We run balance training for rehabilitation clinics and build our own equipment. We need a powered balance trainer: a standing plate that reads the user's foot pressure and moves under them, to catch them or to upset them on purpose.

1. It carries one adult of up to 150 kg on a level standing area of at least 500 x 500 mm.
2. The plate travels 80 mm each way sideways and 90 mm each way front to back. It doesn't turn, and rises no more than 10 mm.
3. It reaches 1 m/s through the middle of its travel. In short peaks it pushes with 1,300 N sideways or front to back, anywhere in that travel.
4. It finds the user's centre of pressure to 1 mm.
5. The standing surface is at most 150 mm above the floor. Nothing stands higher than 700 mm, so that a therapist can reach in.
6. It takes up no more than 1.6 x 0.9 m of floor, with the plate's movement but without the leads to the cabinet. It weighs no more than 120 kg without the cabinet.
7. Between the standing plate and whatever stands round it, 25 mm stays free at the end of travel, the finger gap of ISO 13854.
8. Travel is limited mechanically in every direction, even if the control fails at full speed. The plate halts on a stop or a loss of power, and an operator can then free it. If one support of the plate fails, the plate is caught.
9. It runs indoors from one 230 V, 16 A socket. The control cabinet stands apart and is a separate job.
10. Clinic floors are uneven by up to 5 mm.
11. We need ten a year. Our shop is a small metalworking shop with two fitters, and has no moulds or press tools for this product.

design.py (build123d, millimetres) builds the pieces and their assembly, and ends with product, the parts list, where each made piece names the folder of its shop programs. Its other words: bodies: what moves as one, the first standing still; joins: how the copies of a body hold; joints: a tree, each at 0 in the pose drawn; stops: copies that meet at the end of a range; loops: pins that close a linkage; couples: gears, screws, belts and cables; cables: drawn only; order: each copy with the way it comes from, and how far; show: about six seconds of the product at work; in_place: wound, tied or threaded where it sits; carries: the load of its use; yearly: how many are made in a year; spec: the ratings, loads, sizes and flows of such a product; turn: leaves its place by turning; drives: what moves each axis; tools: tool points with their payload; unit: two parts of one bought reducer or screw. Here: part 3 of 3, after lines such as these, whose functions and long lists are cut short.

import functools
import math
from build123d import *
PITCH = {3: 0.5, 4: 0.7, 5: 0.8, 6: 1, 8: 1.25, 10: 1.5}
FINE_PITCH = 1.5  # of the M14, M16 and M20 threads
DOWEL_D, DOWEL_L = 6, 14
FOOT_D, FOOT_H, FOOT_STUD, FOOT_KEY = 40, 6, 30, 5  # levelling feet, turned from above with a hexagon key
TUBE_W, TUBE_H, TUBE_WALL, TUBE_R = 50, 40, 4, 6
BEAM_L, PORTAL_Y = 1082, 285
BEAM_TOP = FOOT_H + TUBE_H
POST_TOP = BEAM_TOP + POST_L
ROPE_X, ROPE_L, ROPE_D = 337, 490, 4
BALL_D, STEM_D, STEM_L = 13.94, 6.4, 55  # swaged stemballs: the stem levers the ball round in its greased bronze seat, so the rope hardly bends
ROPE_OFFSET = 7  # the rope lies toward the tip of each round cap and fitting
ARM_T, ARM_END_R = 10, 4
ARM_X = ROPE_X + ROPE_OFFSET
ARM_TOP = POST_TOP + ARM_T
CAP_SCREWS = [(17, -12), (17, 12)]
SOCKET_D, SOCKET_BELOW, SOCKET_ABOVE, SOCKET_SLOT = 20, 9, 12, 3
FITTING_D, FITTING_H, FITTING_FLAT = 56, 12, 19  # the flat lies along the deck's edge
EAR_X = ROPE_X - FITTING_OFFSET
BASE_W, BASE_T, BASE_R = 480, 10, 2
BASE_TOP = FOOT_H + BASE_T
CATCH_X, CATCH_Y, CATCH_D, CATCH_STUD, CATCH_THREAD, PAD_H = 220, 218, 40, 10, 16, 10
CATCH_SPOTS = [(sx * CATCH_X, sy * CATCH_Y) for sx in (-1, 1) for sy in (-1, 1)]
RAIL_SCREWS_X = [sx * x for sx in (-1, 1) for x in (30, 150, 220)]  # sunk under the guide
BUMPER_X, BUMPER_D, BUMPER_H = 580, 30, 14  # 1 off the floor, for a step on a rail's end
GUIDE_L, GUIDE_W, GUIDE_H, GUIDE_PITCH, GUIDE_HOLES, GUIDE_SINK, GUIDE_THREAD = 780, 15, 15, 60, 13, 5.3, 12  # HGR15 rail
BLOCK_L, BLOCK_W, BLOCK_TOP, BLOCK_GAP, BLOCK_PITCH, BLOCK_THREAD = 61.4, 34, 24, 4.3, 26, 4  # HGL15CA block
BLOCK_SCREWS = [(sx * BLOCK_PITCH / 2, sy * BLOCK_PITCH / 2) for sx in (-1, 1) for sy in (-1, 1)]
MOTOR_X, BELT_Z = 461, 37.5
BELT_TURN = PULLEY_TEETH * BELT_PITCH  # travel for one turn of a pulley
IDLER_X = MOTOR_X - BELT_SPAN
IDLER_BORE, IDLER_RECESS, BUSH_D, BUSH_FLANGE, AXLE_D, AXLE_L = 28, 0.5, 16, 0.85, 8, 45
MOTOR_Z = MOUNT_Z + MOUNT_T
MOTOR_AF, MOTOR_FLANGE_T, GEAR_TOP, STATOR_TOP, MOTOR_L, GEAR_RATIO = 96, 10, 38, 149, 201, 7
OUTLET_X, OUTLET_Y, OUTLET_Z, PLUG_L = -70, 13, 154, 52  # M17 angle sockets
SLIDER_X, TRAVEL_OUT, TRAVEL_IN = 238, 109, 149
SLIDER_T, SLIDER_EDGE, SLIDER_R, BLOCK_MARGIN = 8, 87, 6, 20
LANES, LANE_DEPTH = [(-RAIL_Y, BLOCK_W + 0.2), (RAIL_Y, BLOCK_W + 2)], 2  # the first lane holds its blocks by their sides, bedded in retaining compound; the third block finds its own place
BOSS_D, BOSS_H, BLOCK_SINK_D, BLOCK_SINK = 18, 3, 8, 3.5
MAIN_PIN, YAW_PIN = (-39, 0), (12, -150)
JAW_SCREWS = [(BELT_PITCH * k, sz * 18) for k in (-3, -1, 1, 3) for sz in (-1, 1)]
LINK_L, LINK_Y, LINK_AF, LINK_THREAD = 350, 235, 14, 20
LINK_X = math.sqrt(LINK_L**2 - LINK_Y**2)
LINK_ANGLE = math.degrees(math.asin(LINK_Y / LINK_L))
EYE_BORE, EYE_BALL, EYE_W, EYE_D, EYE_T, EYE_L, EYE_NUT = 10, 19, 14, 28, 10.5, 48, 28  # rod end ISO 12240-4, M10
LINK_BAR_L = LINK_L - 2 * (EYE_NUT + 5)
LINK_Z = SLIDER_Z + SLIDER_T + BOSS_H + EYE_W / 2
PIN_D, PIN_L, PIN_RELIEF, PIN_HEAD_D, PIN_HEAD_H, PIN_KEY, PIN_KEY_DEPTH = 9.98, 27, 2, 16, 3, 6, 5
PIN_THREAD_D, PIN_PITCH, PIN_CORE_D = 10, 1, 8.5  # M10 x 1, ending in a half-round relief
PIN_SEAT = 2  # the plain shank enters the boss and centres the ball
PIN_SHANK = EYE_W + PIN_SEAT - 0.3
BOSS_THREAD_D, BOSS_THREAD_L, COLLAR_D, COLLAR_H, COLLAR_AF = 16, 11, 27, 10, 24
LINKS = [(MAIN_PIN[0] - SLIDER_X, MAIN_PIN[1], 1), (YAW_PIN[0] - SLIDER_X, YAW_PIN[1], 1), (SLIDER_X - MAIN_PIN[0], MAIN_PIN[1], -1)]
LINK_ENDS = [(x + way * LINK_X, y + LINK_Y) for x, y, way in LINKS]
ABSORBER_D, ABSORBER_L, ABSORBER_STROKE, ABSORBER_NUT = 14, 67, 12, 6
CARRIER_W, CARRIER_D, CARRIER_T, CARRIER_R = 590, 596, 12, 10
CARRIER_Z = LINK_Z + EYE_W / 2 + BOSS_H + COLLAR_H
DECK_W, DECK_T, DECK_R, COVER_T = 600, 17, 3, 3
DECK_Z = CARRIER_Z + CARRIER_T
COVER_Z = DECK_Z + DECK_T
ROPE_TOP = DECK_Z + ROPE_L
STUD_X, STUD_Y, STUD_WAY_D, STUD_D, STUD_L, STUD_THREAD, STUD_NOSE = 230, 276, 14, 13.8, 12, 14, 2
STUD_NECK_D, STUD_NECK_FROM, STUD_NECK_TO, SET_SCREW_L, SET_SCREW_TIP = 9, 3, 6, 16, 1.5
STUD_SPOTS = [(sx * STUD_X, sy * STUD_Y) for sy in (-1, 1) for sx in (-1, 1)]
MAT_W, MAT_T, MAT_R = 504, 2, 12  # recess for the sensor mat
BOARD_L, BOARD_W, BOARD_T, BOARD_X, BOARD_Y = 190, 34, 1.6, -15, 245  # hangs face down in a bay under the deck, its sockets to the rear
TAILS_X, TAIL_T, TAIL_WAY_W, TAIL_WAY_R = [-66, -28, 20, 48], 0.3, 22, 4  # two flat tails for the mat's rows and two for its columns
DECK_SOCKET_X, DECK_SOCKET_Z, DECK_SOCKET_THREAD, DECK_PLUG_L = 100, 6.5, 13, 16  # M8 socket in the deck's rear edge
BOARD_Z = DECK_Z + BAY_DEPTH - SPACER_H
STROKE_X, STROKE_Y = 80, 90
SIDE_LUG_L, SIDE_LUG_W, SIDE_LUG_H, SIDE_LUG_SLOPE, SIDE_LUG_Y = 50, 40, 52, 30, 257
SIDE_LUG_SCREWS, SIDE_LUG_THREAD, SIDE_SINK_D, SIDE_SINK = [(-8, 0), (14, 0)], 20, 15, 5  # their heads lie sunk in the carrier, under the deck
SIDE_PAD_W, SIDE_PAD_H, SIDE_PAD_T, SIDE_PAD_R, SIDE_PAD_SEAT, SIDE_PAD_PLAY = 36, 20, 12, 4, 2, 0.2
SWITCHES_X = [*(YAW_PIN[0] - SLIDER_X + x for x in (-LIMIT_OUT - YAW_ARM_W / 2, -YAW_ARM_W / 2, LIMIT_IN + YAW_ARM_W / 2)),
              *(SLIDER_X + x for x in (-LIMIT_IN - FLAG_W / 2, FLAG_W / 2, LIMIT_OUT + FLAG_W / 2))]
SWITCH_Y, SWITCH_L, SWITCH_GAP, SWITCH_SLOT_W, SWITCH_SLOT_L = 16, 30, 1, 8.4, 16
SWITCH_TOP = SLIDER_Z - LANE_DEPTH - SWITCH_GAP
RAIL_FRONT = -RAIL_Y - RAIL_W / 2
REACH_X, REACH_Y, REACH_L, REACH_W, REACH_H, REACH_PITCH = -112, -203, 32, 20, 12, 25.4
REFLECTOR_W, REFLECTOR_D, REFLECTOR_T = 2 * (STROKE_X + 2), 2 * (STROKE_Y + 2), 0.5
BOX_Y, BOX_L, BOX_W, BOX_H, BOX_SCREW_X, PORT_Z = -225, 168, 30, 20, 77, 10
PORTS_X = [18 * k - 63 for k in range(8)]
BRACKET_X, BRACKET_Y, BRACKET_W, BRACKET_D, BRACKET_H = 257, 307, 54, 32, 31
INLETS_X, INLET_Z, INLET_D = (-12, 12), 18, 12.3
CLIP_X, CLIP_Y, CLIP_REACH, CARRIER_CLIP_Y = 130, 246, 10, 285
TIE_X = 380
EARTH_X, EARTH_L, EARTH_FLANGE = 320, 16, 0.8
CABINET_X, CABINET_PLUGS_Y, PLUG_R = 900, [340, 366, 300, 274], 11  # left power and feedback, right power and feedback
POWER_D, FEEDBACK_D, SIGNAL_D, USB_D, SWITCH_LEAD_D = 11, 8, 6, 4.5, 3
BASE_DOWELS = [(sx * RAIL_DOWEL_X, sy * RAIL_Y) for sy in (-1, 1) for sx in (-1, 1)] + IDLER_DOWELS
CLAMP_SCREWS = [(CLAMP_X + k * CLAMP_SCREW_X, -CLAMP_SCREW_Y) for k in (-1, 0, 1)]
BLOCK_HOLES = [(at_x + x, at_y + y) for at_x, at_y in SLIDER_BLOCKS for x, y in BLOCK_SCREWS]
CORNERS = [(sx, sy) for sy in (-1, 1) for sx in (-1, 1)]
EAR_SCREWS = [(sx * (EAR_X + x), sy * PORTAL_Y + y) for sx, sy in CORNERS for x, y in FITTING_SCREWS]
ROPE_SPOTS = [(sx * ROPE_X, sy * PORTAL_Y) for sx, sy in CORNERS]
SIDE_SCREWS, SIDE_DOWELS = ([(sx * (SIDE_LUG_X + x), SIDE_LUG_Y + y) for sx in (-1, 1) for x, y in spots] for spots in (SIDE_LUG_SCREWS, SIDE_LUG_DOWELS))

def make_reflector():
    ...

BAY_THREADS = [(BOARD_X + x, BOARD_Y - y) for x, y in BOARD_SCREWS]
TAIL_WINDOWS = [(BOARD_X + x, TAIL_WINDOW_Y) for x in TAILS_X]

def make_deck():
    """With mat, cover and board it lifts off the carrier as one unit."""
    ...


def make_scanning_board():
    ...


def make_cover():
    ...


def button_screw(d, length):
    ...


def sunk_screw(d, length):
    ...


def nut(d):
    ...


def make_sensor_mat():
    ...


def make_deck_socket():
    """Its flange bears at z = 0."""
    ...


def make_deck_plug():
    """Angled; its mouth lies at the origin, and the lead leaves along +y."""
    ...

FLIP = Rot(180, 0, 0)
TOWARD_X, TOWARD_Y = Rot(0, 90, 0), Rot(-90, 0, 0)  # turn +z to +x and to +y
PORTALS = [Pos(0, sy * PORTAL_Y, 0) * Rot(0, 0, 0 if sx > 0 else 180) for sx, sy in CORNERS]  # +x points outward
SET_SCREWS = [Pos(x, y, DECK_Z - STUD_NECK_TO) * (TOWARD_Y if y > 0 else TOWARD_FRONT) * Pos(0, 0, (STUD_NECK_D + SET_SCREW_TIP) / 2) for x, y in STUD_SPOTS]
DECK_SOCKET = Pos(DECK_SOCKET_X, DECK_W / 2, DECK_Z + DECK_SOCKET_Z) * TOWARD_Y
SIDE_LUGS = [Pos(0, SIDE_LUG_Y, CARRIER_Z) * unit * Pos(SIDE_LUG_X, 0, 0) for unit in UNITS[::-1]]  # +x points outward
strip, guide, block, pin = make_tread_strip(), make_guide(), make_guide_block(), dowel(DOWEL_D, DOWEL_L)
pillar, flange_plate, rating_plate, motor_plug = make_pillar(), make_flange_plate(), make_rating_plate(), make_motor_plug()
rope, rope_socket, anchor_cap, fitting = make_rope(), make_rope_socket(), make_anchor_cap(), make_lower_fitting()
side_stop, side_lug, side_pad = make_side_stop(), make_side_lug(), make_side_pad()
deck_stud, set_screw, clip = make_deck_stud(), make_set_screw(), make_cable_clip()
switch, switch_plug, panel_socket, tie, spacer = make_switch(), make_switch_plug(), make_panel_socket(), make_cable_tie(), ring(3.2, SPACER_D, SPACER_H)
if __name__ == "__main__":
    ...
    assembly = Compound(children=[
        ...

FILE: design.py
        *[Pos(x, y, CARRIER_Z - DOWEL_L / 2) * pin for x, y in SIDE_DOWELS],  # Dowel
        *[at * side_lug for at in SIDE_LUGS],  # Side lug
        *[at * Pos(SIDE_LUG_L / 2 - SIDE_PAD_SEAT, 0, SIDE_PAD_H / 2 - SIDE_LUG_H) * TOWARD_X * side_pad for at in SIDE_LUGS],  # Side pad
        *[Pos(x, y, DECK_Z - SIDE_SINK) * button_screw(8, 25) for x, y in SIDE_SCREWS],  # Side lug screw
        Pos(REACH_X, REACH_Y, CARRIER_Z - REFLECTOR_T) * make_reflector(),  # Reflector-1
        *[at * Pos(ROPE_X, 0, DECK_Z) * rope for at in PORTALS],  # Rope
        *[at * Pos(ROPE_X, 0, ROPE_TOP) * rope_socket for at in PORTALS],  # Rope socket
        *[at * Pos(ROPE_X, 0, ARM_TOP) * nut(SOCKET_D) for at in PORTALS],  # Socket lock nut
        *[at * Pos(ARM_X, 0, ARM_TOP) * anchor_cap for at in PORTALS],  # Anchor cap
        *[at * Pos(ARM_X + x, y, POST_TOP) * FLIP * button_screw(4, 16) for at in PORTALS for x, y in CAP_SCREWS],  # Anchor cap screw
        *[at * Pos(EAR_X, 0, DECK_Z) * fitting for at in PORTALS],  # Lower fitting
        *[Pos(x, y, DECK_Z + FITTING_H) * sunk_screw(6, 20) for x, y in EAR_SCREWS],  # Fitting screw
        Pos(0, 0, DECK_Z) * make_deck(),  # Deck-1
        *[Pos(x, y, DECK_Z) * FLIP * deck_stud for x, y in STUD_SPOTS],  # Deck stud
        *[at * set_screw for at in SET_SCREWS],  # Deck screw
        *[Pos(x, y, BOARD_Z) * spacer for x, y in BAY_THREADS],  # Board spacer
        Pos(BOARD_X, BOARD_Y, BOARD_Z) * FLIP * make_scanning_board(),  # Scanning board-1
        *[Pos(x, y, BOARD_Z - BOARD_T) * FLIP * button_screw(3, 8) for x, y in BAY_THREADS],  # Board screw
        DECK_SOCKET * make_deck_socket(),  # Deck socket-1
        DECK_SOCKET * Pos(0, 0, 3) * make_deck_plug(),  # Deck plug-1
        Pos(0, 0, COVER_Z - MAT_T) * make_sensor_mat(),  # Sensor mat-1
        Pos(0, 0, COVER_Z) * make_cover(),  # Cover-1
        *[Pos(sx * TIE_X, PORTAL_Y, FOOT_H + TUBE_H / 2) * tie for sx in (-1, 1)],  # Cable tie
        *[Pos(CABINET_X + PLUG_L, y, PLUG_R) * TOWARD_X * motor_plug for y in CABINET_PLUGS_Y[::2]],  # Cabinet plug
        *[Pos(CABINET_X + PLUG_L, y, PLUG_R) * TOWARD_X * motor_plug for y in CABINET_PLUGS_Y[1::2]],  # Cabinet encoder plug
    ])


# ---------------------------------------------------------------- product


def copies(name, *numbers):
    return [f"{name}-{n}" for n in numbers]


def first(name, count, start=1):
    return copies(name, *range(start, start + count))


def of_unit(name, count, k):
    """The copies that belong to drive k: 1 is the left, 2 the right."""
    return first(name, count, (k - 1) * count + 1)


def thread(male, d, pitch, start, end):
    return {"male": male, "d": d, "pitch": pitch, "from": list(start), "to": list(end)}


def along_z(male, d, pitch, z0, z1, x=0, y=0):
    return thread(male, d, pitch, (x, y, z0), (x, y, z1))


def made(name, material, finish, **more):
    return {name: {"folder": name.lower().replace(" ", "_"), "material": material, "finish": finish, **more}}


def bought(name, what, finish="blackened steel", **more):
    return {name: {"bought": what, "finish": finish, **more}}


def put(names, way=(0, 0, 1), travel=60):
    return {"put": [names] if isinstance(names, str) else names, "from": list(way), "travel": travel}


def put_along(names, *moves):
    return {"put": [names] if isinstance(names, str) else names, "path": [list(move) for move in moves]}


def sliders_for(x, y):
    """The travel of both sliders, toward the middle, that puts the plate at x, y."""
    rise = ROPE_L - math.sqrt(ROPE_L**2 - x**2 - y**2)
    inward = LINK_X - math.sqrt(LINK_L**2 - (LINK_Y + y) ** 2 - rise**2)
    return {"left drive": round(inward + x, 1), "right drive": round(inward - x, 1)}


STEEL, SLIDER_STEEL, ALU, TURNING_STEEL = "mild steel S235", "structural steel S355", "aluminium 6061-T6", "free-cutting steel 11SMnPb30"
BLACK, BRIGHT, ZINC, DARK = "black paint", "aluminium", "zinc steel", "#14161f paint"
MOTOR = "planetary geared servo motor 750 W 230 V, 2.4 N m rated, 7.2 N m peak, 4500 rpm, gearbox 7:1, flange FF115, with 24 V brake, absolute encoder and thermal protector"
GUIDE = "ball guide HGR15, 780 long, with three blocks HGL15CA"
PULLEY = "timing pulley HTD 18-8M-30"
BEARING = "sealed ball bearing 61904-2RS, 20 x 37 x 9"
BEARING_C3 = "sealed ball bearing 6201-2RS C3, 12 x 32 x 10"
ROD_END = "rod end ISO 12240-4, bore 10, male M10"
SIDES = {1: "left", 2: "right"}
LUG_DOWELS = first("Dowel", len(SIDE_DOWELS), len(BASE_DOWELS) + 1)
ABOVE, BELOW, FRONT, REAR, LEFT, RIGHT = (0, 0, 1), (0, 0, -1), (0, -1, 0), (0, 1, 0), (-1, 0, 0), (1, 0, 0)


def bearing(name, n):
    return [f"{name} bearing inner-{n}", f"{name} bearing outer-{n}"]


def idler_bearing_steps(n, way):
    """The bush goes in while the inner ring lies on an anvil; a sleeve on the outer ring then presses the two into the idler, so the balls carry neither force."""
    return [{"group": f"idler bearing {n}", "steps": [{"put": bearing("Idler", n)}, put(f"Idler bush-{n}", way)]}, put(f"@idler bearing {n}", way)]


def belt_steps(k):
    """At the bench: every press fit is made on an anvil. The belt's loop goes round the idler and into the head's chamber, where the pulley drops through it."""
    side, outward, inward, jaw_side = SIDES[k], *((LEFT, RIGHT, REAR), (RIGHT, LEFT, FRONT))[k - 1]
    return [
        {"group": f"{side} idler", "steps": [{"put": [f"Idler-{k}"]}, *idler_bearing_steps(2 * k - 1, BELOW), *idler_bearing_steps(2 * k, ABOVE),
                                             {"put": [f"Belt-{k}"], "in_place": "wound"}]},
        put(f"@{side} idler", outward), put(f"Idler axle-{k}"),
        {"group": f"{side} head", "steps": [{"put": [f"Drive head-{k}"]}, put(bearing("Shaft", 2 * k - 1)), put(f"Flange ring-{k}"),
                                            put(f"Shock absorber-{2 * k - 1}", inward, 80), put(f"Absorber nut-{2 * k - 1}", inward)]},
        put(f"@{side} head", outward, 100),
        {"group": f"{side} shaft", "steps": [{"put": [f"Pulley shaft-{k}"]}, put(f"Pulley key-{k}", inward, 20), put(f"Drive pulley-{k}", BELOW),
                                             put(bearing("Shaft", 2 * k)), put(f"Key-{k}", inward, 20)]},
        put(f"@{side} shaft", travel=80), put(f"Bearing cap-{k}"), put(of_unit("Bearing cap screw", 4, k)),
        put(f"Belt clamp-{k}", [-v for v in jaw_side]), put_along(f"Clamp jaw-{k}", [5 * v for v in jaw_side], (0, 0, 70)), put(of_unit("Jaw screw", len(JAW_SCREWS), k), jaw_side),
    ]


def drive_steps(k):
    outward = (LEFT, RIGHT)[k - 1]
    return [
        put(f"Jack anchor-{k}"), put(of_unit("Anchor screw", 2, k)), put(f"Jack screw-{k}", outward), put(of_unit("Washer", 6, k)), put(of_unit("Head screw", 6, k)),
        put(f"Belt guard-{k}"), put(of_unit("Guard screw", 2, k)),
        put(f"{SIDES[k].capitalize()} slider-1"), put(of_unit("Block screw", len(BLOCK_HOLES), k)), put(of_unit("Clamp screw", len(CLAMP_SCREWS), k)),
        put(f"Coupling-{k}"), put(of_unit("Pillar", 4, k)), put(f"Flange plate-{k}"),
        put([f"{name}-{k}" for name in ("Gearhead", "Gearhead output", "Motor stator", "Motor rotor", "Motor brake", "Motor encoder", "Motor cover", "Rating plate")]),
        put(of_unit("Motor screw", 4, k), travel=220), put([f"Motor plug-{k}", f"Encoder plug-{k}"], BELOW, 20),
    ]


def link_steps(k):
    way, angle = LINKS[k - 1][2], math.radians(LINK_ANGLE)
    along = (way * math.cos(angle), math.sin(angle), 0)
    steps = [{"put": [f"Link bar-{k}"]}]
    for n, out in ((2 * k - 1, -1), (2 * k, 1)):
        steps += [put(f"Link nut-{n}", [out * v for v in along]), put([f"Rod end-{n}", f"Rod end ball-{n}"], [out * v for v in along])]
    return {"group": f"link {k}", "steps": steps}


def rope_steps(k):
    out, past_stem = CORNERS[k - 1][0], STEM_L + SOCKET_ABOVE + 3
    return [{"group": f"rope {k}", "steps": [{"put": [f"Rope-{k}"]}, {"put": [f"Rope socket-{k}"], "along": f"Rope-{k}"}]},
            put(f"@rope {k}", travel=ROPE_L + 20),
            put_along(f"Lower fitting-{k}", (0, 0, past_stem), (50 * out, 0, 0))]


def lead(d, finish, *points):
    """Each point: place and heading, on the frame unless a body is named first."""
    return {"d": d, "finish": finish, "through": [[p[0], list(p[1]), list(p[2])] if len(p) == 3 else ["frame", list(p[0]), list(p[1])] for p in points]}


PLUG_END, PORT_END = MOTOR_Z + OUTLET_Z - PLUG_L, BOX_Y + BOX_W / 2 + 24
TAIL_HIGH, TAIL_LOW, CLIP_H = COVER_Z - MAT_T + TAIL_T, BOARD_Z - BOARD_T - 1, USB_D / 2 + 1.5
BEHIND = PORTAL_Y + TUBE_W / 2
ORANGE, GREEN = "#f07818 plastic", "#4f9a35 plastic"
X, Y = (1, 0, 0), (0, 1, 0)


def switch_lead(x, port):
    y, inward = RAIL_FRONT - SWITCH_Y, -math.copysign(1, x)
    lane = -139 - 7 * abs(SWITCHES_X.index(x) - 2.5)
    middle = [((x + inward * 45, lane, 20), (inward, 0, 0)), ((port - inward * 30, lane, 22), (inward, 0, 0))] if abs(x - port) > 100 else []
    return lead(SWITCH_LEAD_D, "black plastic", ((x, y, SWITCH_TOP - SWITCH_L), BELOW), ((x, y - 13, 19), FRONT), *middle, ((port, PORT_END, BASE_TOP + PORT_Z), FRONT))


product = {
    "name": "Powered balance trainer",
    "yearly": 10,
    "pieces": {
        **made("Base plate", STEEL, BLACK, threads=[along_z(False, 8, PITCH[8], BASE_T, 0, x, y) for x, y in CATCH_SPOTS]),
        **made("Front beam", STEEL, BLACK), **made("Rear beam", STEEL, BLACK), **made("Post", STEEL, BLACK),
        **made("Arm", STEEL, BLACK, threads=[along_z(False, SOCKET_D, FINE_PITCH, ARM_T, 0, -ROPE_OFFSET)]),
        **made("Head gusset", STEEL, BLACK), **made("Foot gusset", STEEL, BLACK),
        **made("Foot bush", STEEL, BLACK), **made("Stop upright", STEEL, BLACK),
        **made("Catch post", ALU, BRIGHT, threads=[along_z(True, 8, PITCH[8], -2.5, -CATCH_STUD)]),
        **made("Front rail", ALU, DARK), **made("Rear rail", ALU, DARK), **made("Tread strip", "stainless steel 304", "stainless steel"),
        **made("Left slider", SLIDER_STEEL, ZINC, threads=[along_z(False, PIN_THREAD_D, PIN_PITCH, SLIDER_T + BOSS_H - PIN_SEAT, -LANE_DEPTH, *at) for at in (MAIN_PIN, YAW_PIN)]),
        **made("Right slider", SLIDER_STEEL, ZINC, threads=[along_z(False, PIN_THREAD_D, PIN_PITCH, SLIDER_T + BOSS_H - PIN_SEAT, -LANE_DEPTH, *MAIN_PIN)]),
        **made("Belt clamp", ALU, BRIGHT), **made("Clamp jaw", ALU, BRIGHT), **made("Drive head", ALU, BRIGHT),
        **made("Pulley shaft", "steel C45", "blackened steel"), **made("Bearing cap", ALU, BRIGHT), **made("Pillar", ALU, BRIGHT), **made("Flange plate", ALU, BLACK),
        **made("Idler bush", TURNING_STEEL, "blackened steel"), **made("Idler block", ALU, BRIGHT), **made("Jack anchor", STEEL, BLACK),
        **made("Switch rail", "steel DC01", BLACK), **made("Socket bracket", "steel DC01", BLACK), **made("Belt guard", "steel DC01", BLACK),
        **made("Link bar", TURNING_STEEL, ZINC, threads=[thread(False, 10, PITCH[10], (way * LINK_BAR_L / 2, 0, 0), (way * (LINK_BAR_L / 2 - LINK_THREAD), 0, 0)) for way in (-1, 1)]),
        **made("Link pin", "alloy steel 42CrMo4", "blackened steel", threads=[along_z(True, PIN_THREAD_D, PIN_PITCH, -PIN_SHANK - PIN_RELIEF, -PIN_L)]),
        **made("Link boss", TURNING_STEEL, ZINC, threads=[along_z(True, BOSS_THREAD_D, FINE_PITCH, -3, -BOSS_THREAD_L), along_z(False, PIN_THREAD_D, PIN_PITCH, COLLAR_H + BOSS_H - PIN_SEAT, -BOSS_THREAD_L)]),
        **made("Carrier", ALU, BLACK, threads=[along_z(False, BOSS_THREAD_D, FINE_PITCH, CARRIER_T, 0, x, y) for x, y in LINK_ENDS]),
        **made("Stop lug", ALU, BLACK), **made("Reflector", "PET", "white plastic"),  # cut from self-adhesive reflective foil
        **made("Rope socket", "phosphor bronze", "bronze", threads=[along_z(True, SOCKET_D, FINE_PITCH, SOCKET_ABOVE, -SOCKET_BELOW)]),
        **made("Anchor cap", ALU, BLACK), **made("Lower fitting", "phosphor bronze", BLACK), **made("Side pad", "rubber NBR", "black rubber"),  # 90 Shore A
        **made("Deck", ALU, "#c9ccd0 paint", threads=[along_z(False, 10, PITCH[10], DECK_T, 0, x, y) for x, y in STUD_SPOTS]),
        **made("Deck stud", TURNING_STEEL, ZINC, threads=[along_z(True, 10, PITCH[10], -3, -STUD_THREAD)]), **made("Scanning board", "FR4", "green plastic"),
        **made("Cover", "ABS", "#dcdfd8 plastic", inside="black plastic"),  # two-ply engraving sheet: its black core shows in the scale
        **made("Flange ring", TURNING_STEEL, "blackened steel"),
        **made("Side stop", "structural steel S355", BLACK), **made("Side lug", ALU, BLACK),
        **bought("Beam plug", "ribbed tube plug 50 x 40", "black plastic", material="HDPE", grams=8),
        **bought("Foot", "levelling foot M10 x 30 with hexagon socket, locking patch and non-slip pad 40", "black rubber", grams=52, threads=[along_z(True, 10, PITCH[10], 0, FOOT_STUD)]),
        **bought("Rail bumper", f"FOOT {BUMPER_D}x{BUMPER_H}", "black rubber"),
        **bought("Catch pad", "rubber buffer 40 x 10, 70 Shore A, with stud M8", "black rubber", material="rubber NR", grams=38, threads=[along_z(True, 8, PITCH[8], 0, -13)]),
        **bought("Front buffer", "rubber buffer 30 x 20, 70 Shore A, with stud M8", "black rubber", material="rubber NR", grams=28, threads=[along_z(True, 8, PITCH[8], 0, -10)]),
        **bought("Shock absorber", "self-compensating shock absorber M14 x 1.5, stroke 12, 30 J", grams=65, threads=[along_z(True, ABSORBER_D, FINE_PITCH, 0, -ABSORBER_L)]),
        **bought("Absorber nut", "lock nut M14 x 1.5 for a shock absorber, 17 across flats", grams=5, threads=[along_z(False, ABSORBER_D, FINE_PITCH, ABSORBER_NUT, 0)]),
        **bought("Guide", GUIDE, "steel", grams=1130),
        **bought("Guide block", GUIDE, "steel", grams=140, threads=[along_z(False, 4, PITCH[4], BLOCK_TOP, BLOCK_TOP - BLOCK_THREAD, x, y) for x, y in BLOCK_SCREWS]),
        **bought("Belt", "endless toothed belt HTD 1000-8M-30, polyurethane with steel cords", "#c8c8bc plastic", material="TPU", grams=196),
        **bought("Drive pulley", f"{PULLEY}, with one flange, bore 22 H7 with keyway", material="steel C45", grams=235),
        **bought("Idler", f"{PULLEY}, as an idler with two flanges and two bearing seats 32 N7", material="steel C45", grams=165),
        **bought("Shaft bearing inner", BEARING, "steel", grams=13), **bought("Shaft bearing outer", BEARING, "steel", grams=25),
        **bought("Idler bearing inner", BEARING_C3, "steel", grams=12), **bought("Idler bearing outer", BEARING_C3, "steel", grams=25),
        **bought("Key", "parallel key DIN 6885 A 6 x 6 x 14", "steel", grams=4), **bought("Pulley key", "parallel key DIN 6885 A 6 x 6 x 25", "steel", grams=7),
        **bought("Coupling", "Oldham coupling 40 x 38, keyed steel clamp hubs 19, bronze sliding ring, 50 N m", "steel", grams=260),
        **bought("Gearhead", MOTOR, BLACK, grams=1100), **bought("Gearhead output", MOTOR, "steel", grams=650),
        **bought("Motor stator", MOTOR, BLACK, grams=2500), **bought("Motor rotor", MOTOR, "steel", grams=900),
        **bought("Motor brake", MOTOR, ZINC, grams=450), **bought("Motor encoder", MOTOR, "grey plastic", grams=80),
        **bought("Motor cover", MOTOR, BLACK, grams=320, threads=[along_z(True, 17, 1, OUTLET_Z, OUTLET_Z - 8, OUTLET_X, y) for y in (-OUTLET_Y, OUTLET_Y)]),
        **bought("Rating plate", MOTOR, BRIGHT, grams=3),
        **bought("Motor plug", "keyed circular plug M17, 630 V 14 A", "black plastic", grams=45, threads=[along_z(False, 17, 1, 0, -9)]),
        **bought("Encoder plug", "keyed circular plug M17, 17 pins, 63 V", "black plastic", grams=45, threads=[along_z(False, 17, 1, 0, -9)]),
        **bought("Cabinet encoder plug", "keyed circular plug M17, 17 pins, 63 V, cabinet end", "nickel", grams=45),
        **bought("Cabinet plug", "keyed circular plug M17, 630 V 14 A, cabinet end", "nickel", grams=45),
        **bought("Rod end", ROD_END, ZINC, grams=42, threads=[thread(True, 10, PITCH[10], (20, 0, 0), (EYE_L, 0, 0))]), **bought("Rod end ball", ROD_END, "steel", grams=17),
        **bought("Rope", "stainless wire rope 4 mm 7 x 19, 9 kN, with swaged stemball terminals", "stainless steel", grams=66),
        **bought("Sensor mat", "capacitive pressure sensor mat, 32 x 32 cells, with flat tails", "dark grey plastic", material="PET", grams=600),
        **bought("Proximity switch", "inductive proximity switch M8, 24 V PNP, 2 mm", "nickel", grams=15, threads=[along_z(True, 8, 1, 0, -SWITCH_L)]),
        **bought("Reach switch", "retro-reflective laser switch 24 V PNP, spot 1 mm, 0.5 ms", "dark grey plastic", grams=20),
        **bought("Distributor", "sensor distributor 24 V, 8 ports M8", "dark grey plastic", grams=135,
                 threads=[thread(False, 8, 1, (x, BOX_W / 2, PORT_Z), (x, BOX_W / 2 - 7, PORT_Z)) for x in PORTS_X]),
        **bought("Switch plug", "keyed sensor plug M8, 3 pins", "black plastic", grams=6, threads=[along_z(True, 8, 1, 0, -6)]),
        **bought("Panel socket", "panel socket M12, A-coded, 12 pins, 30 V 1.5 A", "nickel", grams=16, threads=[along_z(True, 12, 1, 0, -14)]),
        **bought("USB socket", "panel socket M12, B-coded, 5 pins, 30 V 2 A", "nickel", grams=16, threads=[along_z(True, 12, 1, 0, -14)]),
        **bought("Earth stud", "weld stud M6 x 16 for the earth lead", ZINC, material=STEEL, grams=4, threads=[along_z(True, 6, PITCH[6], EARTH_FLANGE, EARTH_L)]),
        **bought("Cable clip", "P-clip for a 4.5 mm cable", "black plastic", material="PA6", grams=1),
        **bought("Cable tie", "cable tie 4.8 x 250", "white plastic", material="PA6", grams=1),
        **bought("Deck socket", "panel socket M8, keyed, 4 pins, 30 V, with a lead to a JST GH plug", "nickel", grams=7, threads=[along_z(True, 8, 1, 0, -8), along_z(True, 8, 1, 3, 10)]),
        **bought("Deck plug", "angled plug M8, keyed, 4 pins, 30 V", "black plastic", grams=8, threads=[along_z(False, 8, 1, 0, 7)]),
        **bought("Board spacer", "self-adhesive nylon spacer 3.2 x 6 x 1", "white plastic", material="PA6", grams=0.1),
        **bought("Dowel", f"ISO2338 {DOWEL_D}x{DOWEL_L}", "steel"), **bought("Idler axle", f"hardened dowel pin ISO 8734, {AXLE_D} x {AXLE_L}", "steel", material="bearing steel 100Cr6", grams=18),
        # The link pins, link bosses, deck studs and buffers, and all screws but the jack, head and deck screws, are set with medium thread locker.
        **bought("Rail screw", "ISO4762 M6x20", ZINC), **bought("Strip screw", "ISO7380 M4x10", ZINC), **bought("Guide screw", "ISO4762 M4x20"),
        **bought("Block screw", "ISO4762 M4x8"), **bought("Clamp screw", "ISO10642 M6x25", ZINC), **bought("Jaw screw", "ISO7380 M3x12"),
        **bought("Head screw", "ISO4762 M6x25", ZINC), **bought("Bearing cap screw", "ISO4762 M4x10", ZINC), **bought("Motor screw", "ISO4762 M8x90", ZINC),
        **bought("Idler block screw", "ISO4762 M6x12", ZINC), **bought("Anchor screw", "ISO4762 M5x20"), **bought("Jack screw", "ISO4762 M6x30"),
        **bought("Washer", "ISO7089 M6", ZINC), **bought("Earth nut", "ISO4032 M6", ZINC), **bought("Lug screw", "ISO4762 M8x30"), **bought("Side lug screw", "ISO7380 M8x25"),
        **bought("Switch rail screw", "ISO7380 M3x6"), **bought("Distributor screw", "ISO4762 M4x16", ZINC), **bought("Reach switch screw", "ISO4762 M3x20", ZINC),
        **bought("Bracket screw", "ISO7380 M4x8", ZINC), **bought("Clip screw", "ISO7380 M4x8", ZINC),
        **bought("Anchor cap screw", "ISO7380 M4x16"), **bought("Fitting screw", "ISO10642 M6x20"),
        **bought("Deck screw", "cone-point set screw ISO 4027 M6 x 16, with locking patch", grams=3, threads=[along_z(True, 6, PITCH[6], 2.25, SET_SCREW_L)]),
        **bought("Board screw", "ISO7380 M3x8", ZINC), **bought("Switch nut", "ISO4035 M8x1", "nickel"), **bought("Socket nut", "ISO4035 M12x1", "nickel"),
        **bought("Guard screw", "ISO7380 M4x8"), **bought("Link nut", "ISO4035 M10", ZINC), **bought("Socket lock nut", "ISO4035 M20x1.5", ZINC),
    },
    "bodies": {
        "frame": ["Base plate-1"],
        "plate": ["Carrier-1", "Deck-1", "Cover-1", "Sensor mat-1", "Scanning board-1", "Deck socket-1", "Deck plug-1", *first("Board spacer", 3), *first("Board screw", 3),
                  *first("Deck stud", 4), *first("Deck screw", 4), *first("Lower fitting", 4), *first("Fitting screw", 8), *first("Link boss", 3),
                  "Stop lug-1", *first("Lug screw", 2), "Reflector-1", "Cable clip-2", "Clip screw-2", *copies("Link pin", 2, 4, 6), *copies("Rod end ball", 2, 4, 6),
                  *first("Side lug", 2), *first("Side pad", 2), *first("Side lug screw", len(SIDE_SCREWS)), *LUG_DOWELS],
        **{f"{side} slider": [f"{side.capitalize()} slider-1", f"Belt clamp-{k}", f"Clamp jaw-{k}", *of_unit("Guide block", 3, k), *of_unit("Block screw", len(BLOCK_HOLES), k),
                              *of_unit("Clamp screw", len(CLAMP_SCREWS), k), *of_unit("Jaw screw", len(JAW_SCREWS), k), *copies("Link pin", *pins), *copies("Rod end ball", *pins)]
           for (k, side), pins in zip(SIDES.items(), ((1, 3), (5,)))},
        **{f"{side} pulley": [f"Pulley shaft-{k}", f"Drive pulley-{k}", f"Flange ring-{k}", f"Pulley key-{k}", f"Key-{k}", f"Coupling-{k}", f"Gearhead output-{k}",
                              *of_unit("Shaft bearing inner", 2, k)] for k, side in SIDES.items()},
        **{f"{side} idler": [f"Idler-{k}", *of_unit("Idler bearing outer", 2, k)] for k, side in SIDES.items()},
        **{f"{side} rotor": [f"Motor rotor-{k}"] for k, side in SIDES.items()},
        **{f"link {k}": [f"Link bar-{k}", *of_unit("Rod end", 2, k), *of_unit("Link nut", 2, k)] for k in (1, 2, 3)},
        **{f"rope {k}": [f"Rope-{k}"] for k in (1, 2, 3, 4)},
    },
    "joins": [
        # MAG fillet welds in a jig, and a stud weld for the earth
        ["Base plate-1", "Front beam-1", "weld"], ["Base plate-1", "Rear beam-1", "weld"], ["Stop upright-1", "Front beam-1", "weld"], ["Earth stud-1", "Rear beam-1", "weld"],
        *[[stop, other, "weld"] for stop in first("Side stop", 2) for other in ("Base plate-1", "Rear beam-1")],
        *[join for k, beam in enumerate(("Front beam-1", "Front beam-1", "Rear beam-1", "Rear beam-1"), 1) for join in (
            [f"Post-{k}", beam, "weld"], [f"Arm-{k}", f"Post-{k}", "weld"], [f"Foot bush-{k}", beam, "weld"], [f"Beam plug-{k}", beam, "press"],
            *[[gusset, other, "weld"] for gusset in of_unit("Head gusset", 2, k) for other in (f"Post-{k}", f"Arm-{k}")],
            *[[gusset, other, "weld"] for gusset in of_unit("Foot gusset", 2, k) for other in (f"Post-{k}", beam)])],
        *[[f"Rail bumper-{k}", "Front rail-1" if k < 3 else "Rear rail-1", "glue"] for k in (1, 2, 3, 4)],
        *[[name, "Base plate-1", "press"] for name in first("Dowel", len(BASE_DOWELS))],
        *[join for k in SIDES for join in (
            *[[name, f"Pulley shaft-{k}", "press"] for name in (f"Drive pulley-{k}", *of_unit("Shaft bearing inner", 2, k))],
            *[[name, f"Idler-{k}", "press"] for name in of_unit("Idler bearing outer", 2, k)],
            [f"Coupling-{k}", f"Pulley shaft-{k}", "clamp"], [f"Coupling-{k}", f"Gearhead output-{k}", "clamp"],
            [f"Idler axle-{k}", "Idler block-1", "press"], [f"Cable tie-{k}", "Rear beam-1", "tie"])],
        *[[f"Idler bush-{k}", f"Idler bearing inner-{k}", "press"] for k in (1, 2, 3, 4)],
        *[[name, "Carrier-1", "press"] for name in LUG_DOWELS],
        *[[f"Side pad-{k}", f"Side lug-{k}", "glue"] for k in SIDES],  # contact adhesive
        # transfer adhesive
        ["Sensor mat-1", "Deck-1", "glue"], ["Cover-1", "Deck-1", "glue"], ["Cover-1", "Sensor mat-1", "glue"], ["Reflector-1", "Carrier-1", "glue"],
    ],

    # Plate X (80 each way) and plate Y (90 each way) are the swing of the four ropes; the plate rises 8 at the end of Y, and links 1 and 2 block yaw.
    # Both sliders the same way along the rails give X; toward or away from each other they give Y.
    # The controller keeps the plate inside that ellipse. 2 beyond it the reach switch opens. A side pad meets its stop there, at X = 82, and gives about 3 under both drives' peak;
    # the lug meets the front buffer at Y = -94, and both sliders meet their inner absorbers at Y = 97.
    # With the pad squeezed, a finger's gap of 25 is still left to the motors and the posts. That is too little for a foot: a trained operator holds the stop button, and a foot that leaves the mat stops the plate.
    "joints": [
        *[joint for (k, side), sx in zip(SIDES.items(), (-1, 1)) for joint in (
            {"name": f"{side} drive", "type": "slide", "on": "frame", "moves": f"{side} slider", "at": [sx * SLIDER_X, 0, BELT_Z], "axis": [-sx, 0, 0], "range": [-TRAVEL_OUT, TRAVEL_IN]},
            {"name": f"{side} pulley", "type": "hinge", "on": "frame", "moves": f"{side} pulley", "at": [sx * MOTOR_X, 0, BELT_Z], "axis": [0, 0, 1]},
            {"name": f"{side} idler", "type": "hinge", "on": "frame", "moves": f"{side} idler", "at": [sx * IDLER_X, 0, BELT_Z], "axis": [0, 0, 1]},
            {"name": f"{side} rotor", "type": "hinge", "on": "frame", "moves": f"{side} rotor", "at": [sx * MOTOR_X, 0, MOTOR_Z + 100], "axis": [0, 0, 1]})],
        *[{"name": f"rope {k}", "type": "ball", "on": "frame", "moves": f"rope {k}", "at": [x, y, ROPE_TOP], "axis": [0, 0, 1], "range": [-16, 16]} for k, (x, y) in enumerate(ROPE_SPOTS, 1)],
        {"name": "plate swing", "type": "ball", "on": "rope 1", "moves": "plate", "at": [*ROPE_SPOTS[0], DECK_Z], "axis": [0, 0, 1], "range": [-16, 16]},
        *[{"name": f"link {k}", "type": "ball", "on": "left slider" if way > 0 else "right slider", "moves": f"link {k}", "at": [x, y, LINK_Z], "axis": [0, 0, 1],
           "range": {"tilt": [-4, 4], "lean": [-4, 4], "turn": [-35, 35]}} for k, (x, y, way) in enumerate(LINKS, 1)],
    ],
    "loops": [
        *[{"between": [f"rope {k}", "plate"], "type": "ball", "at": [x, y, DECK_Z], "axis": [0, 0, 1]} for k, (x, y) in enumerate(ROPE_SPOTS[1:], 2)],
        *[{"between": [f"link {k}", "plate"], "type": "ball", "at": [x, y, LINK_Z], "axis": [0, 0, 1]} for k, (x, y) in enumerate(LINK_ENDS, 1)],
    ],
    "couples": [couple for k, side in SIDES.items() for couple in (
        {"follows": f"{side} pulley", "drive": f"{side} drive", "between": [f"Drive pulley-{k}", f"Clamp jaw-{k}"], "belt": f"Belt-{k}", "ratio": 360 / BELT_TURN},
        {"follows": f"{side} idler", "drive": f"{side} pulley", "between": [f"Idler-{k}", f"Drive pulley-{k}"], "belt": f"Belt-{k}"},
        {"follows": f"{side} rotor", "drive": f"{side} pulley", "ratio": GEAR_RATIO, "between": [f"Motor rotor-{k}", f"Gearhead output-{k}"], "unit": True})],
    # The amplifiers' safe speed limit falls toward each end, from 1.4 m/s at 30 before it; a slider that overruns trips its limit switch, and 3 later meets an absorber.
    "stops": [stop for k, side in SIDES.items() for stop in (
        {"joint": f"{side} drive", "at": -TRAVEL_OUT, "between": [f"Belt clamp-{k}", f"Shock absorber-{2 * k - 1}"]},
        {"joint": f"{side} drive", "at": TRAVEL_IN, "between": [f"Belt clamp-{k}", f"Shock absorber-{2 * k}"]})],
    # 2.4 N m x 7 x 0.96 on a pitch radius of 22.9 gives 704 N, and the motor's peak of 7.2 N m gives 2110 N; 1.4 m/s is 4080 rpm.
    # The amplifier holds the peak to 2000 N, and to less at speed: the belt's nine teeth in mesh each bear 74 N a cm of width at rest. That is 46 N m in the coupling.
    # To hold the plate with 150 kg takes 450 N at most, at the front buffer, which keeps the links 26 short of their dead centre.
    "drives": [{"joint": f"{side} drive", "by": [f"Motor stator-{k}", f"Motor rotor-{k}"], "rated": 700, "peak": 2000, "speed": 1400, "brake": True} for k, side in SIDES.items()],
    "tools": [{"on": "Cover-1", "at": [0, 0, COVER_Z + COVER_T], "payload_kg": 150}],
    "carries": [{"on": ["Cover-1"], "newtons": 1500}],
    "spec": {"grams": 103000,
             "loads": [{"on": "Carrier-1", "newtons": 1300, "way": way, "at": [0, 0, DECK_Z]} for way in ([1, 0, 0], [0, 1, 0])]},
    # The cabinet stands apart: 230 V mains through a main switch, a 16 A breaker and a type B residual-current device to two amplifiers with braking resistors,
    # and to the 24 V supply, fused at 4 A, for the controller, the safety relay and the stop button.
    # Motor power: amplifier 1 and 2, 3 x 230 V, 4.4 A rated and 12.5 A peak; orange cables, 4 x 1.5 mm2, whose fourth core earths the motor's case.
    # The frame has its own earth, 4 mm2, on the stud. That lead and the two from the panel sockets belong to the cabinet and are left out with it
    # Brakes: 24 V 0.5 A each from the amplifiers' brake outputs, on a pair in the orange cables.
    # Encoders: 9 V 0.1 A from the amplifiers' feedback inputs; green cables.
    # Two limit switches and a home switch for each slider, and the reach switch: 24 V 0.15 A; seven leads, the distributor and the grey cable to the outer panel socket.
    # Scanning board: 5 V 0.1 A and USB from the controller; inner panel socket, the black lead in a slack loop, the socket in the deck's rear edge. Four flat tails join the mat to it.
    # Stop button: on two channels to the safety relay, which ramps both drives down, cuts their torque and drops the brakes. The reach switch, the limit switches
    # and the controller's watch on the mat open the same relay; a release key in the cabinet lifts the brakes, and the plate swings back to the middle.
    "cables": [
        lead(POWER_D, ORANGE, ((OUTLET_X - MOTOR_X, -OUTLET_Y, PLUG_END), BELOW), ((-542, 10, 130), (-0.25, 0.5, -1)), ((-580, 76, 62), (-0.6, 1, -0.4)), ((-616, 160, 42), (0, 1, -0.1)),
             ((-580, 255, 25), (0.3, 1, -0.15)), ((-523, 326, 13), X), ((-TIE_X - 30, BEHIND + 6, 12.5), X), ((-TIE_X + 30, BEHIND + 6, 12.5), X), ((TIE_X - 30, BEHIND + 6, 12.5), X), ((TIE_X + 30, BEHIND + 6, 12.5), X),
             ((700, 342, 6), X), ((CABINET_X, CABINET_PLUGS_Y[0], PLUG_R), X)),
        lead(FEEDBACK_D, GREEN, ((OUTLET_X - MOTOR_X, OUTLET_Y, PLUG_END), BELOW), ((-538, 36, 135), (-0.25, 0.5, -1)), ((-572, 96, 62), (-0.6, 1, -0.5)), ((-600, 165, 38), (0, 1, -0.1)),
             ((-566, 255, 36), (0.3, 1, 0)), ((-523, 320, 26), X), ((-TIE_X - 30, BEHIND + 4.5, 23), X), ((-TIE_X + 30, BEHIND + 4.5, 23), X), ((TIE_X - 30, BEHIND + 4.5, 23), X), ((TIE_X + 30, BEHIND + 4.5, 23), X),
             ((560, 345, 20), (1, 0.2, -0.1)), ((720, 355, 4.5), X), ((CABINET_X, CABINET_PLUGS_Y[1], PLUG_R), X)),
        lead(POWER_D, ORANGE, ((MOTOR_X - OUTLET_Y, -OUTLET_X, PLUG_END), BELOW), ((444, 78, 125), (-0.15, 0.2, -1)), ((406, 110, 56), (-1, 0.7, -0.4)), ((352, 185, 42), Y),
             ((418, 258, 54), (0.7, 1, 0)), ((458, 326, 54), (0.8, 1, 0)), ((538, 348, 52), X), ((660, 328, 38), (1, -0.2, -0.25)), ((790, 304, 6.5), X), ((CABINET_X, CABINET_PLUGS_Y[2], PLUG_R), X)),
        lead(FEEDBACK_D, GREEN, ((MOTOR_X + OUTLET_Y, -OUTLET_X, PLUG_END), BELOW), ((468, 84, 120), (-0.2, 0.3, -1)), ((416, 124, 46), (-1, 0.6, -0.4)), ((368, 185, 38), Y),
             ((430, 256, 52), (0.5, 1, 0)), ((464, 318, 52), (1, 0.6, 0)), ((538, 332, 44), (1, 0, -0.2)), ((650, 300, 10), (1, -0.2, -0.1)), ((790, 288, 4.5), X), ((CABINET_X, CABINET_PLUGS_Y[3], PLUG_R), X)),
        *[switch_lead(x, port) for x, port in zip(SWITCHES_X, PORTS_X[1:])],
        lead(SWITCH_LEAD_D, "black plastic", ((REACH_X + 8, REACH_Y + REACH_W / 2, BASE_TOP + 6), REAR), ((-84, -168, 24), X), ((PORTS_X[0], PORT_END, BASE_TOP + PORT_Z), FRONT)),
        lead(SIGNAL_D, "grey plastic", ((BOX_L / 2, BOX_Y, BASE_TOP + 10), X), ((150, -212, 21), (1, 0.6, 0)), ((235, -182, 20), X), ((269, -140, 5), Y), ((269, -100, 3.5), Y), ((269, 150, 3.5), Y),
             ((269, 225, 40), (0, 1, 1)), ((BRACKET_X + INLETS_X[1], BRACKET_Y - 14, BEAM_TOP + INLET_Z), Y)),
        *[lead(TAIL_T, "#c87828 plastic", ("plate", (x, MAT_W / 2, TAIL_HIGH), REAR), ("plate", (x, y - 1, TAIL_HIGH), REAR), ("plate", (x, y + 4, (TAIL_HIGH + TAIL_LOW) / 2), BELOW),
               ("plate", (x, y - 1, TAIL_LOW), FRONT), ("plate", (x, BOARD_Y + BOARD_W / 2 - 1, TAIL_LOW), FRONT)) for x, y in TAIL_WINDOWS],
        lead(SWITCH_LEAD_D, "black plastic", ("plate", (BOARD_X + BOARD_L / 2, BOARD_Y, BOARD_Z - 4), X), ("plate", (DECK_SOCKET_X, BOARD_Y + 20, BOARD_Z - 3), REAR),
             ("plate", (DECK_SOCKET_X, DECK_W / 2 - 8, DECK_Z + DECK_SOCKET_Z), REAR)),
        lead(USB_D, "black plastic", ("plate", (DECK_SOCKET_X, DECK_W / 2 + 3 + DECK_PLUG_L, DECK_Z + DECK_SOCKET_Z - DECK_PLUG_L), BELOW), ("plate", (DECK_SOCKET_X - 18, 317, 88), LEFT),
             ("plate", (24, 313, 95), LEFT), ("plate", (0, CARRIER_CLIP_Y + 6, CARRIER_Z - CLIP_H), FRONT), ("plate", (0, CARRIER_CLIP_Y - 6, CARRIER_Z - CLIP_H), FRONT),
             ("plate", (0, 250, 66), (0, -0.6, -1)), ((-35, 135, 26), (-1, -0.5, 0)), ((-95, 180, 20), Y), ((CLIP_X - 140, CLIP_Y, BASE_TOP + CLIP_H), X),
             ((CLIP_X + 20, CLIP_Y, BASE_TOP + CLIP_H), X), ((212, CLIP_Y + 2, 42), (1, 0, 0.6)), ((BRACKET_X + INLETS_X[0], BRACKET_Y - 14, BEAM_TOP + INLET_Z), Y)),
    ],
    # The bed is milled after welding. The belts are drawn tight before the head screws are, and the plate is levelled at the greased rope sockets.
    "order": [
        {"put": ["Base plate-1"]}, put("Front beam-1", FRONT), put("Rear beam-1", REAR), put("Earth stud-1"), put("Stop upright-1"), put(first("Side stop", 2)),
        put(first("Foot bush", 4)), put(first("Post", 4)), put(first("Arm", 4)),
        put(copies("Head gusset", 2, 3, 6, 7), FRONT), put(copies("Head gusset", 1, 4, 5, 8), REAR), put(copies("Foot gusset", 1, 3, 5, 7)), put(copies("Foot gusset", 2, 4, 6, 8)),
        put(first("Foot", 6), BELOW, 40), put(copies("Beam plug", 1, 3), LEFT), put(copies("Beam plug", 2, 4), RIGHT),
        put(first("Catch post", 4)), put(first("Catch pad", 4)), put("Front buffer-1", REAR), put(first("Dowel", len(BASE_DOWELS))),
        *[{"group": side, "steps": [{"put": [f"{side.capitalize()}-1"]}, put(of_unit("Rail bumper", 2, k), BELOW)]} for k, side in enumerate(("front rail", "rear rail"), 1)],
        put("@front rail"), put("@rear rail"), put(first("Rail screw", 2 * len(RAIL_SCREWS_X))), put(first("Guide", 2)), put(first("Guide screw", 2 * GUIDE_HOLES)),
        put("Guide block-2", LEFT, 300), put(copies("Guide block", 1, 3), LEFT, 200), put("Guide block-5", RIGHT, 300), put(copies("Guide block", 4, 6), RIGHT, 200),
        {"group": "belt drives", "steps": [{"put": ["Idler block-1"]}, *belt_steps(1), *belt_steps(2),
                                           put_along("Shock absorber-2", (-70, 0, 0), (0, 0, 60)), put_along("Absorber nut-2", (11.5, 0, 0), (0, 0, 60)),
                                           put_along("Shock absorber-4", (70, 0, 0), (0, 0, 60)), put_along("Absorber nut-4", (-11.5, 0, 0), (0, 0, 60))]},
        put("@belt drives", travel=100), put(first("Idler block screw", 4)),
        *drive_steps(1), *drive_steps(2), put(first("Tread strip", 4)), put(first("Strip screw", 8)),
        {"group": "switches", "steps": [{"put": ["Switch rail-1"]}, put(first("Proximity switch", 6)), put(first("Switch nut", 6)), put(first("Switch nut", 6, 7), BELOW)]},
        put("@switches", FRONT, 40), put(first("Switch rail screw", 4), FRONT, 40), put("Reach switch-1"), put(first("Reach switch screw", 2)),
        put("Distributor-1"), put(first("Distributor screw", 2)), put(first("Switch plug", 7), REAR, 20),
        put("Socket bracket-1"), put(first("Bracket screw", 2)), put("Cable clip-1"), put("Clip screw-1"), put(["USB socket-1", "Panel socket-1"], REAR), put(first("Socket nut", 2), FRONT, 30),
        put("Washer-13"), put("Earth nut-1"),
        link_steps(1), link_steps(2), link_steps(3),
        *[{"group": f"side lug {k}", "steps": [{"put": [f"Side lug-{k}"]}, put(f"Side pad-{k}", outward, 20)]} for k, outward in ((1, LEFT), (2, RIGHT))],
        {"group": "carrier", "steps": [{"put": ["Carrier-1"]}, put(LUG_DOWELS, BELOW), put(first("Link boss", 3), BELOW), put("Stop lug-1", BELOW), put(first("Lug screw", 2), BELOW),
                                       put("Reflector-1", BELOW), put("Cable clip-2", BELOW), put("Clip screw-2", BELOW),
                                       *[put(f"@link {k}", BELOW) for k in (1, 2, 3)], put(copies("Link pin", 2, 4, 6), BELOW),
                                       *[put(f"@side lug {k}", BELOW) for k in SIDES], put(first("Side lug screw", len(SIDE_SCREWS)))]},
        put_along("@carrier", (0, 0, 300), (0, -800, 0)), put(copies("Link pin", 1, 3, 5)),
        *[step for k in (1, 2, 3, 4) for step in rope_steps(k)], put_along(copies("Fitting screw", 1, 3, 5, 7), (0, 0, 30), (0, -40, 0)), put_along(copies("Fitting screw", 2, 4, 6, 8), (0, 0, 30), (0, 40, 0)),
        put(first("Socket lock nut", 4)), put(first("Anchor cap", 4)), put(first("Anchor cap screw", 8), BELOW),
        {"group": "pressure plate", "steps": [{"put": ["Deck-1"]}, put(first("Deck stud", 4), BELOW), put("Deck socket-1", REAR), put("Sensor mat-1"), put("Cover-1"),
                                              put(first("Board spacer", 3), BELOW), put("Scanning board-1", BELOW), put(first("Board screw", 3), BELOW)]},
        put("@pressure plate", travel=520), put(first("Deck screw", 2), FRONT, 30), put(first("Deck screw", 2, 3), REAR, 30), put("Deck plug-1", REAR, 30),
        {"put": first("Cable tie", 2), "in_place": "tied"}, put(first("Cabinet plug", 2)), put(first("Cabinet encoder plug", 2)),
    ],
    "show": [
        *[{"move": sliders_for(x, y), "seconds": 0.7} for x, y in ((STROKE_X, 0), (-STROKE_X, 0), (0, 0), (0, -STROKE_Y), (0, STROKE_Y))],
        *[{"move": sliders_for(STROKE_X * math.sin(k * math.pi / 6), STROKE_Y * math.cos(k * math.pi / 6)), "seconds": 0.2, "steady": True} for k in range(1, 13)],
        {"move": sliders_for(0, 0), "seconds": 0.6},
    ],
}
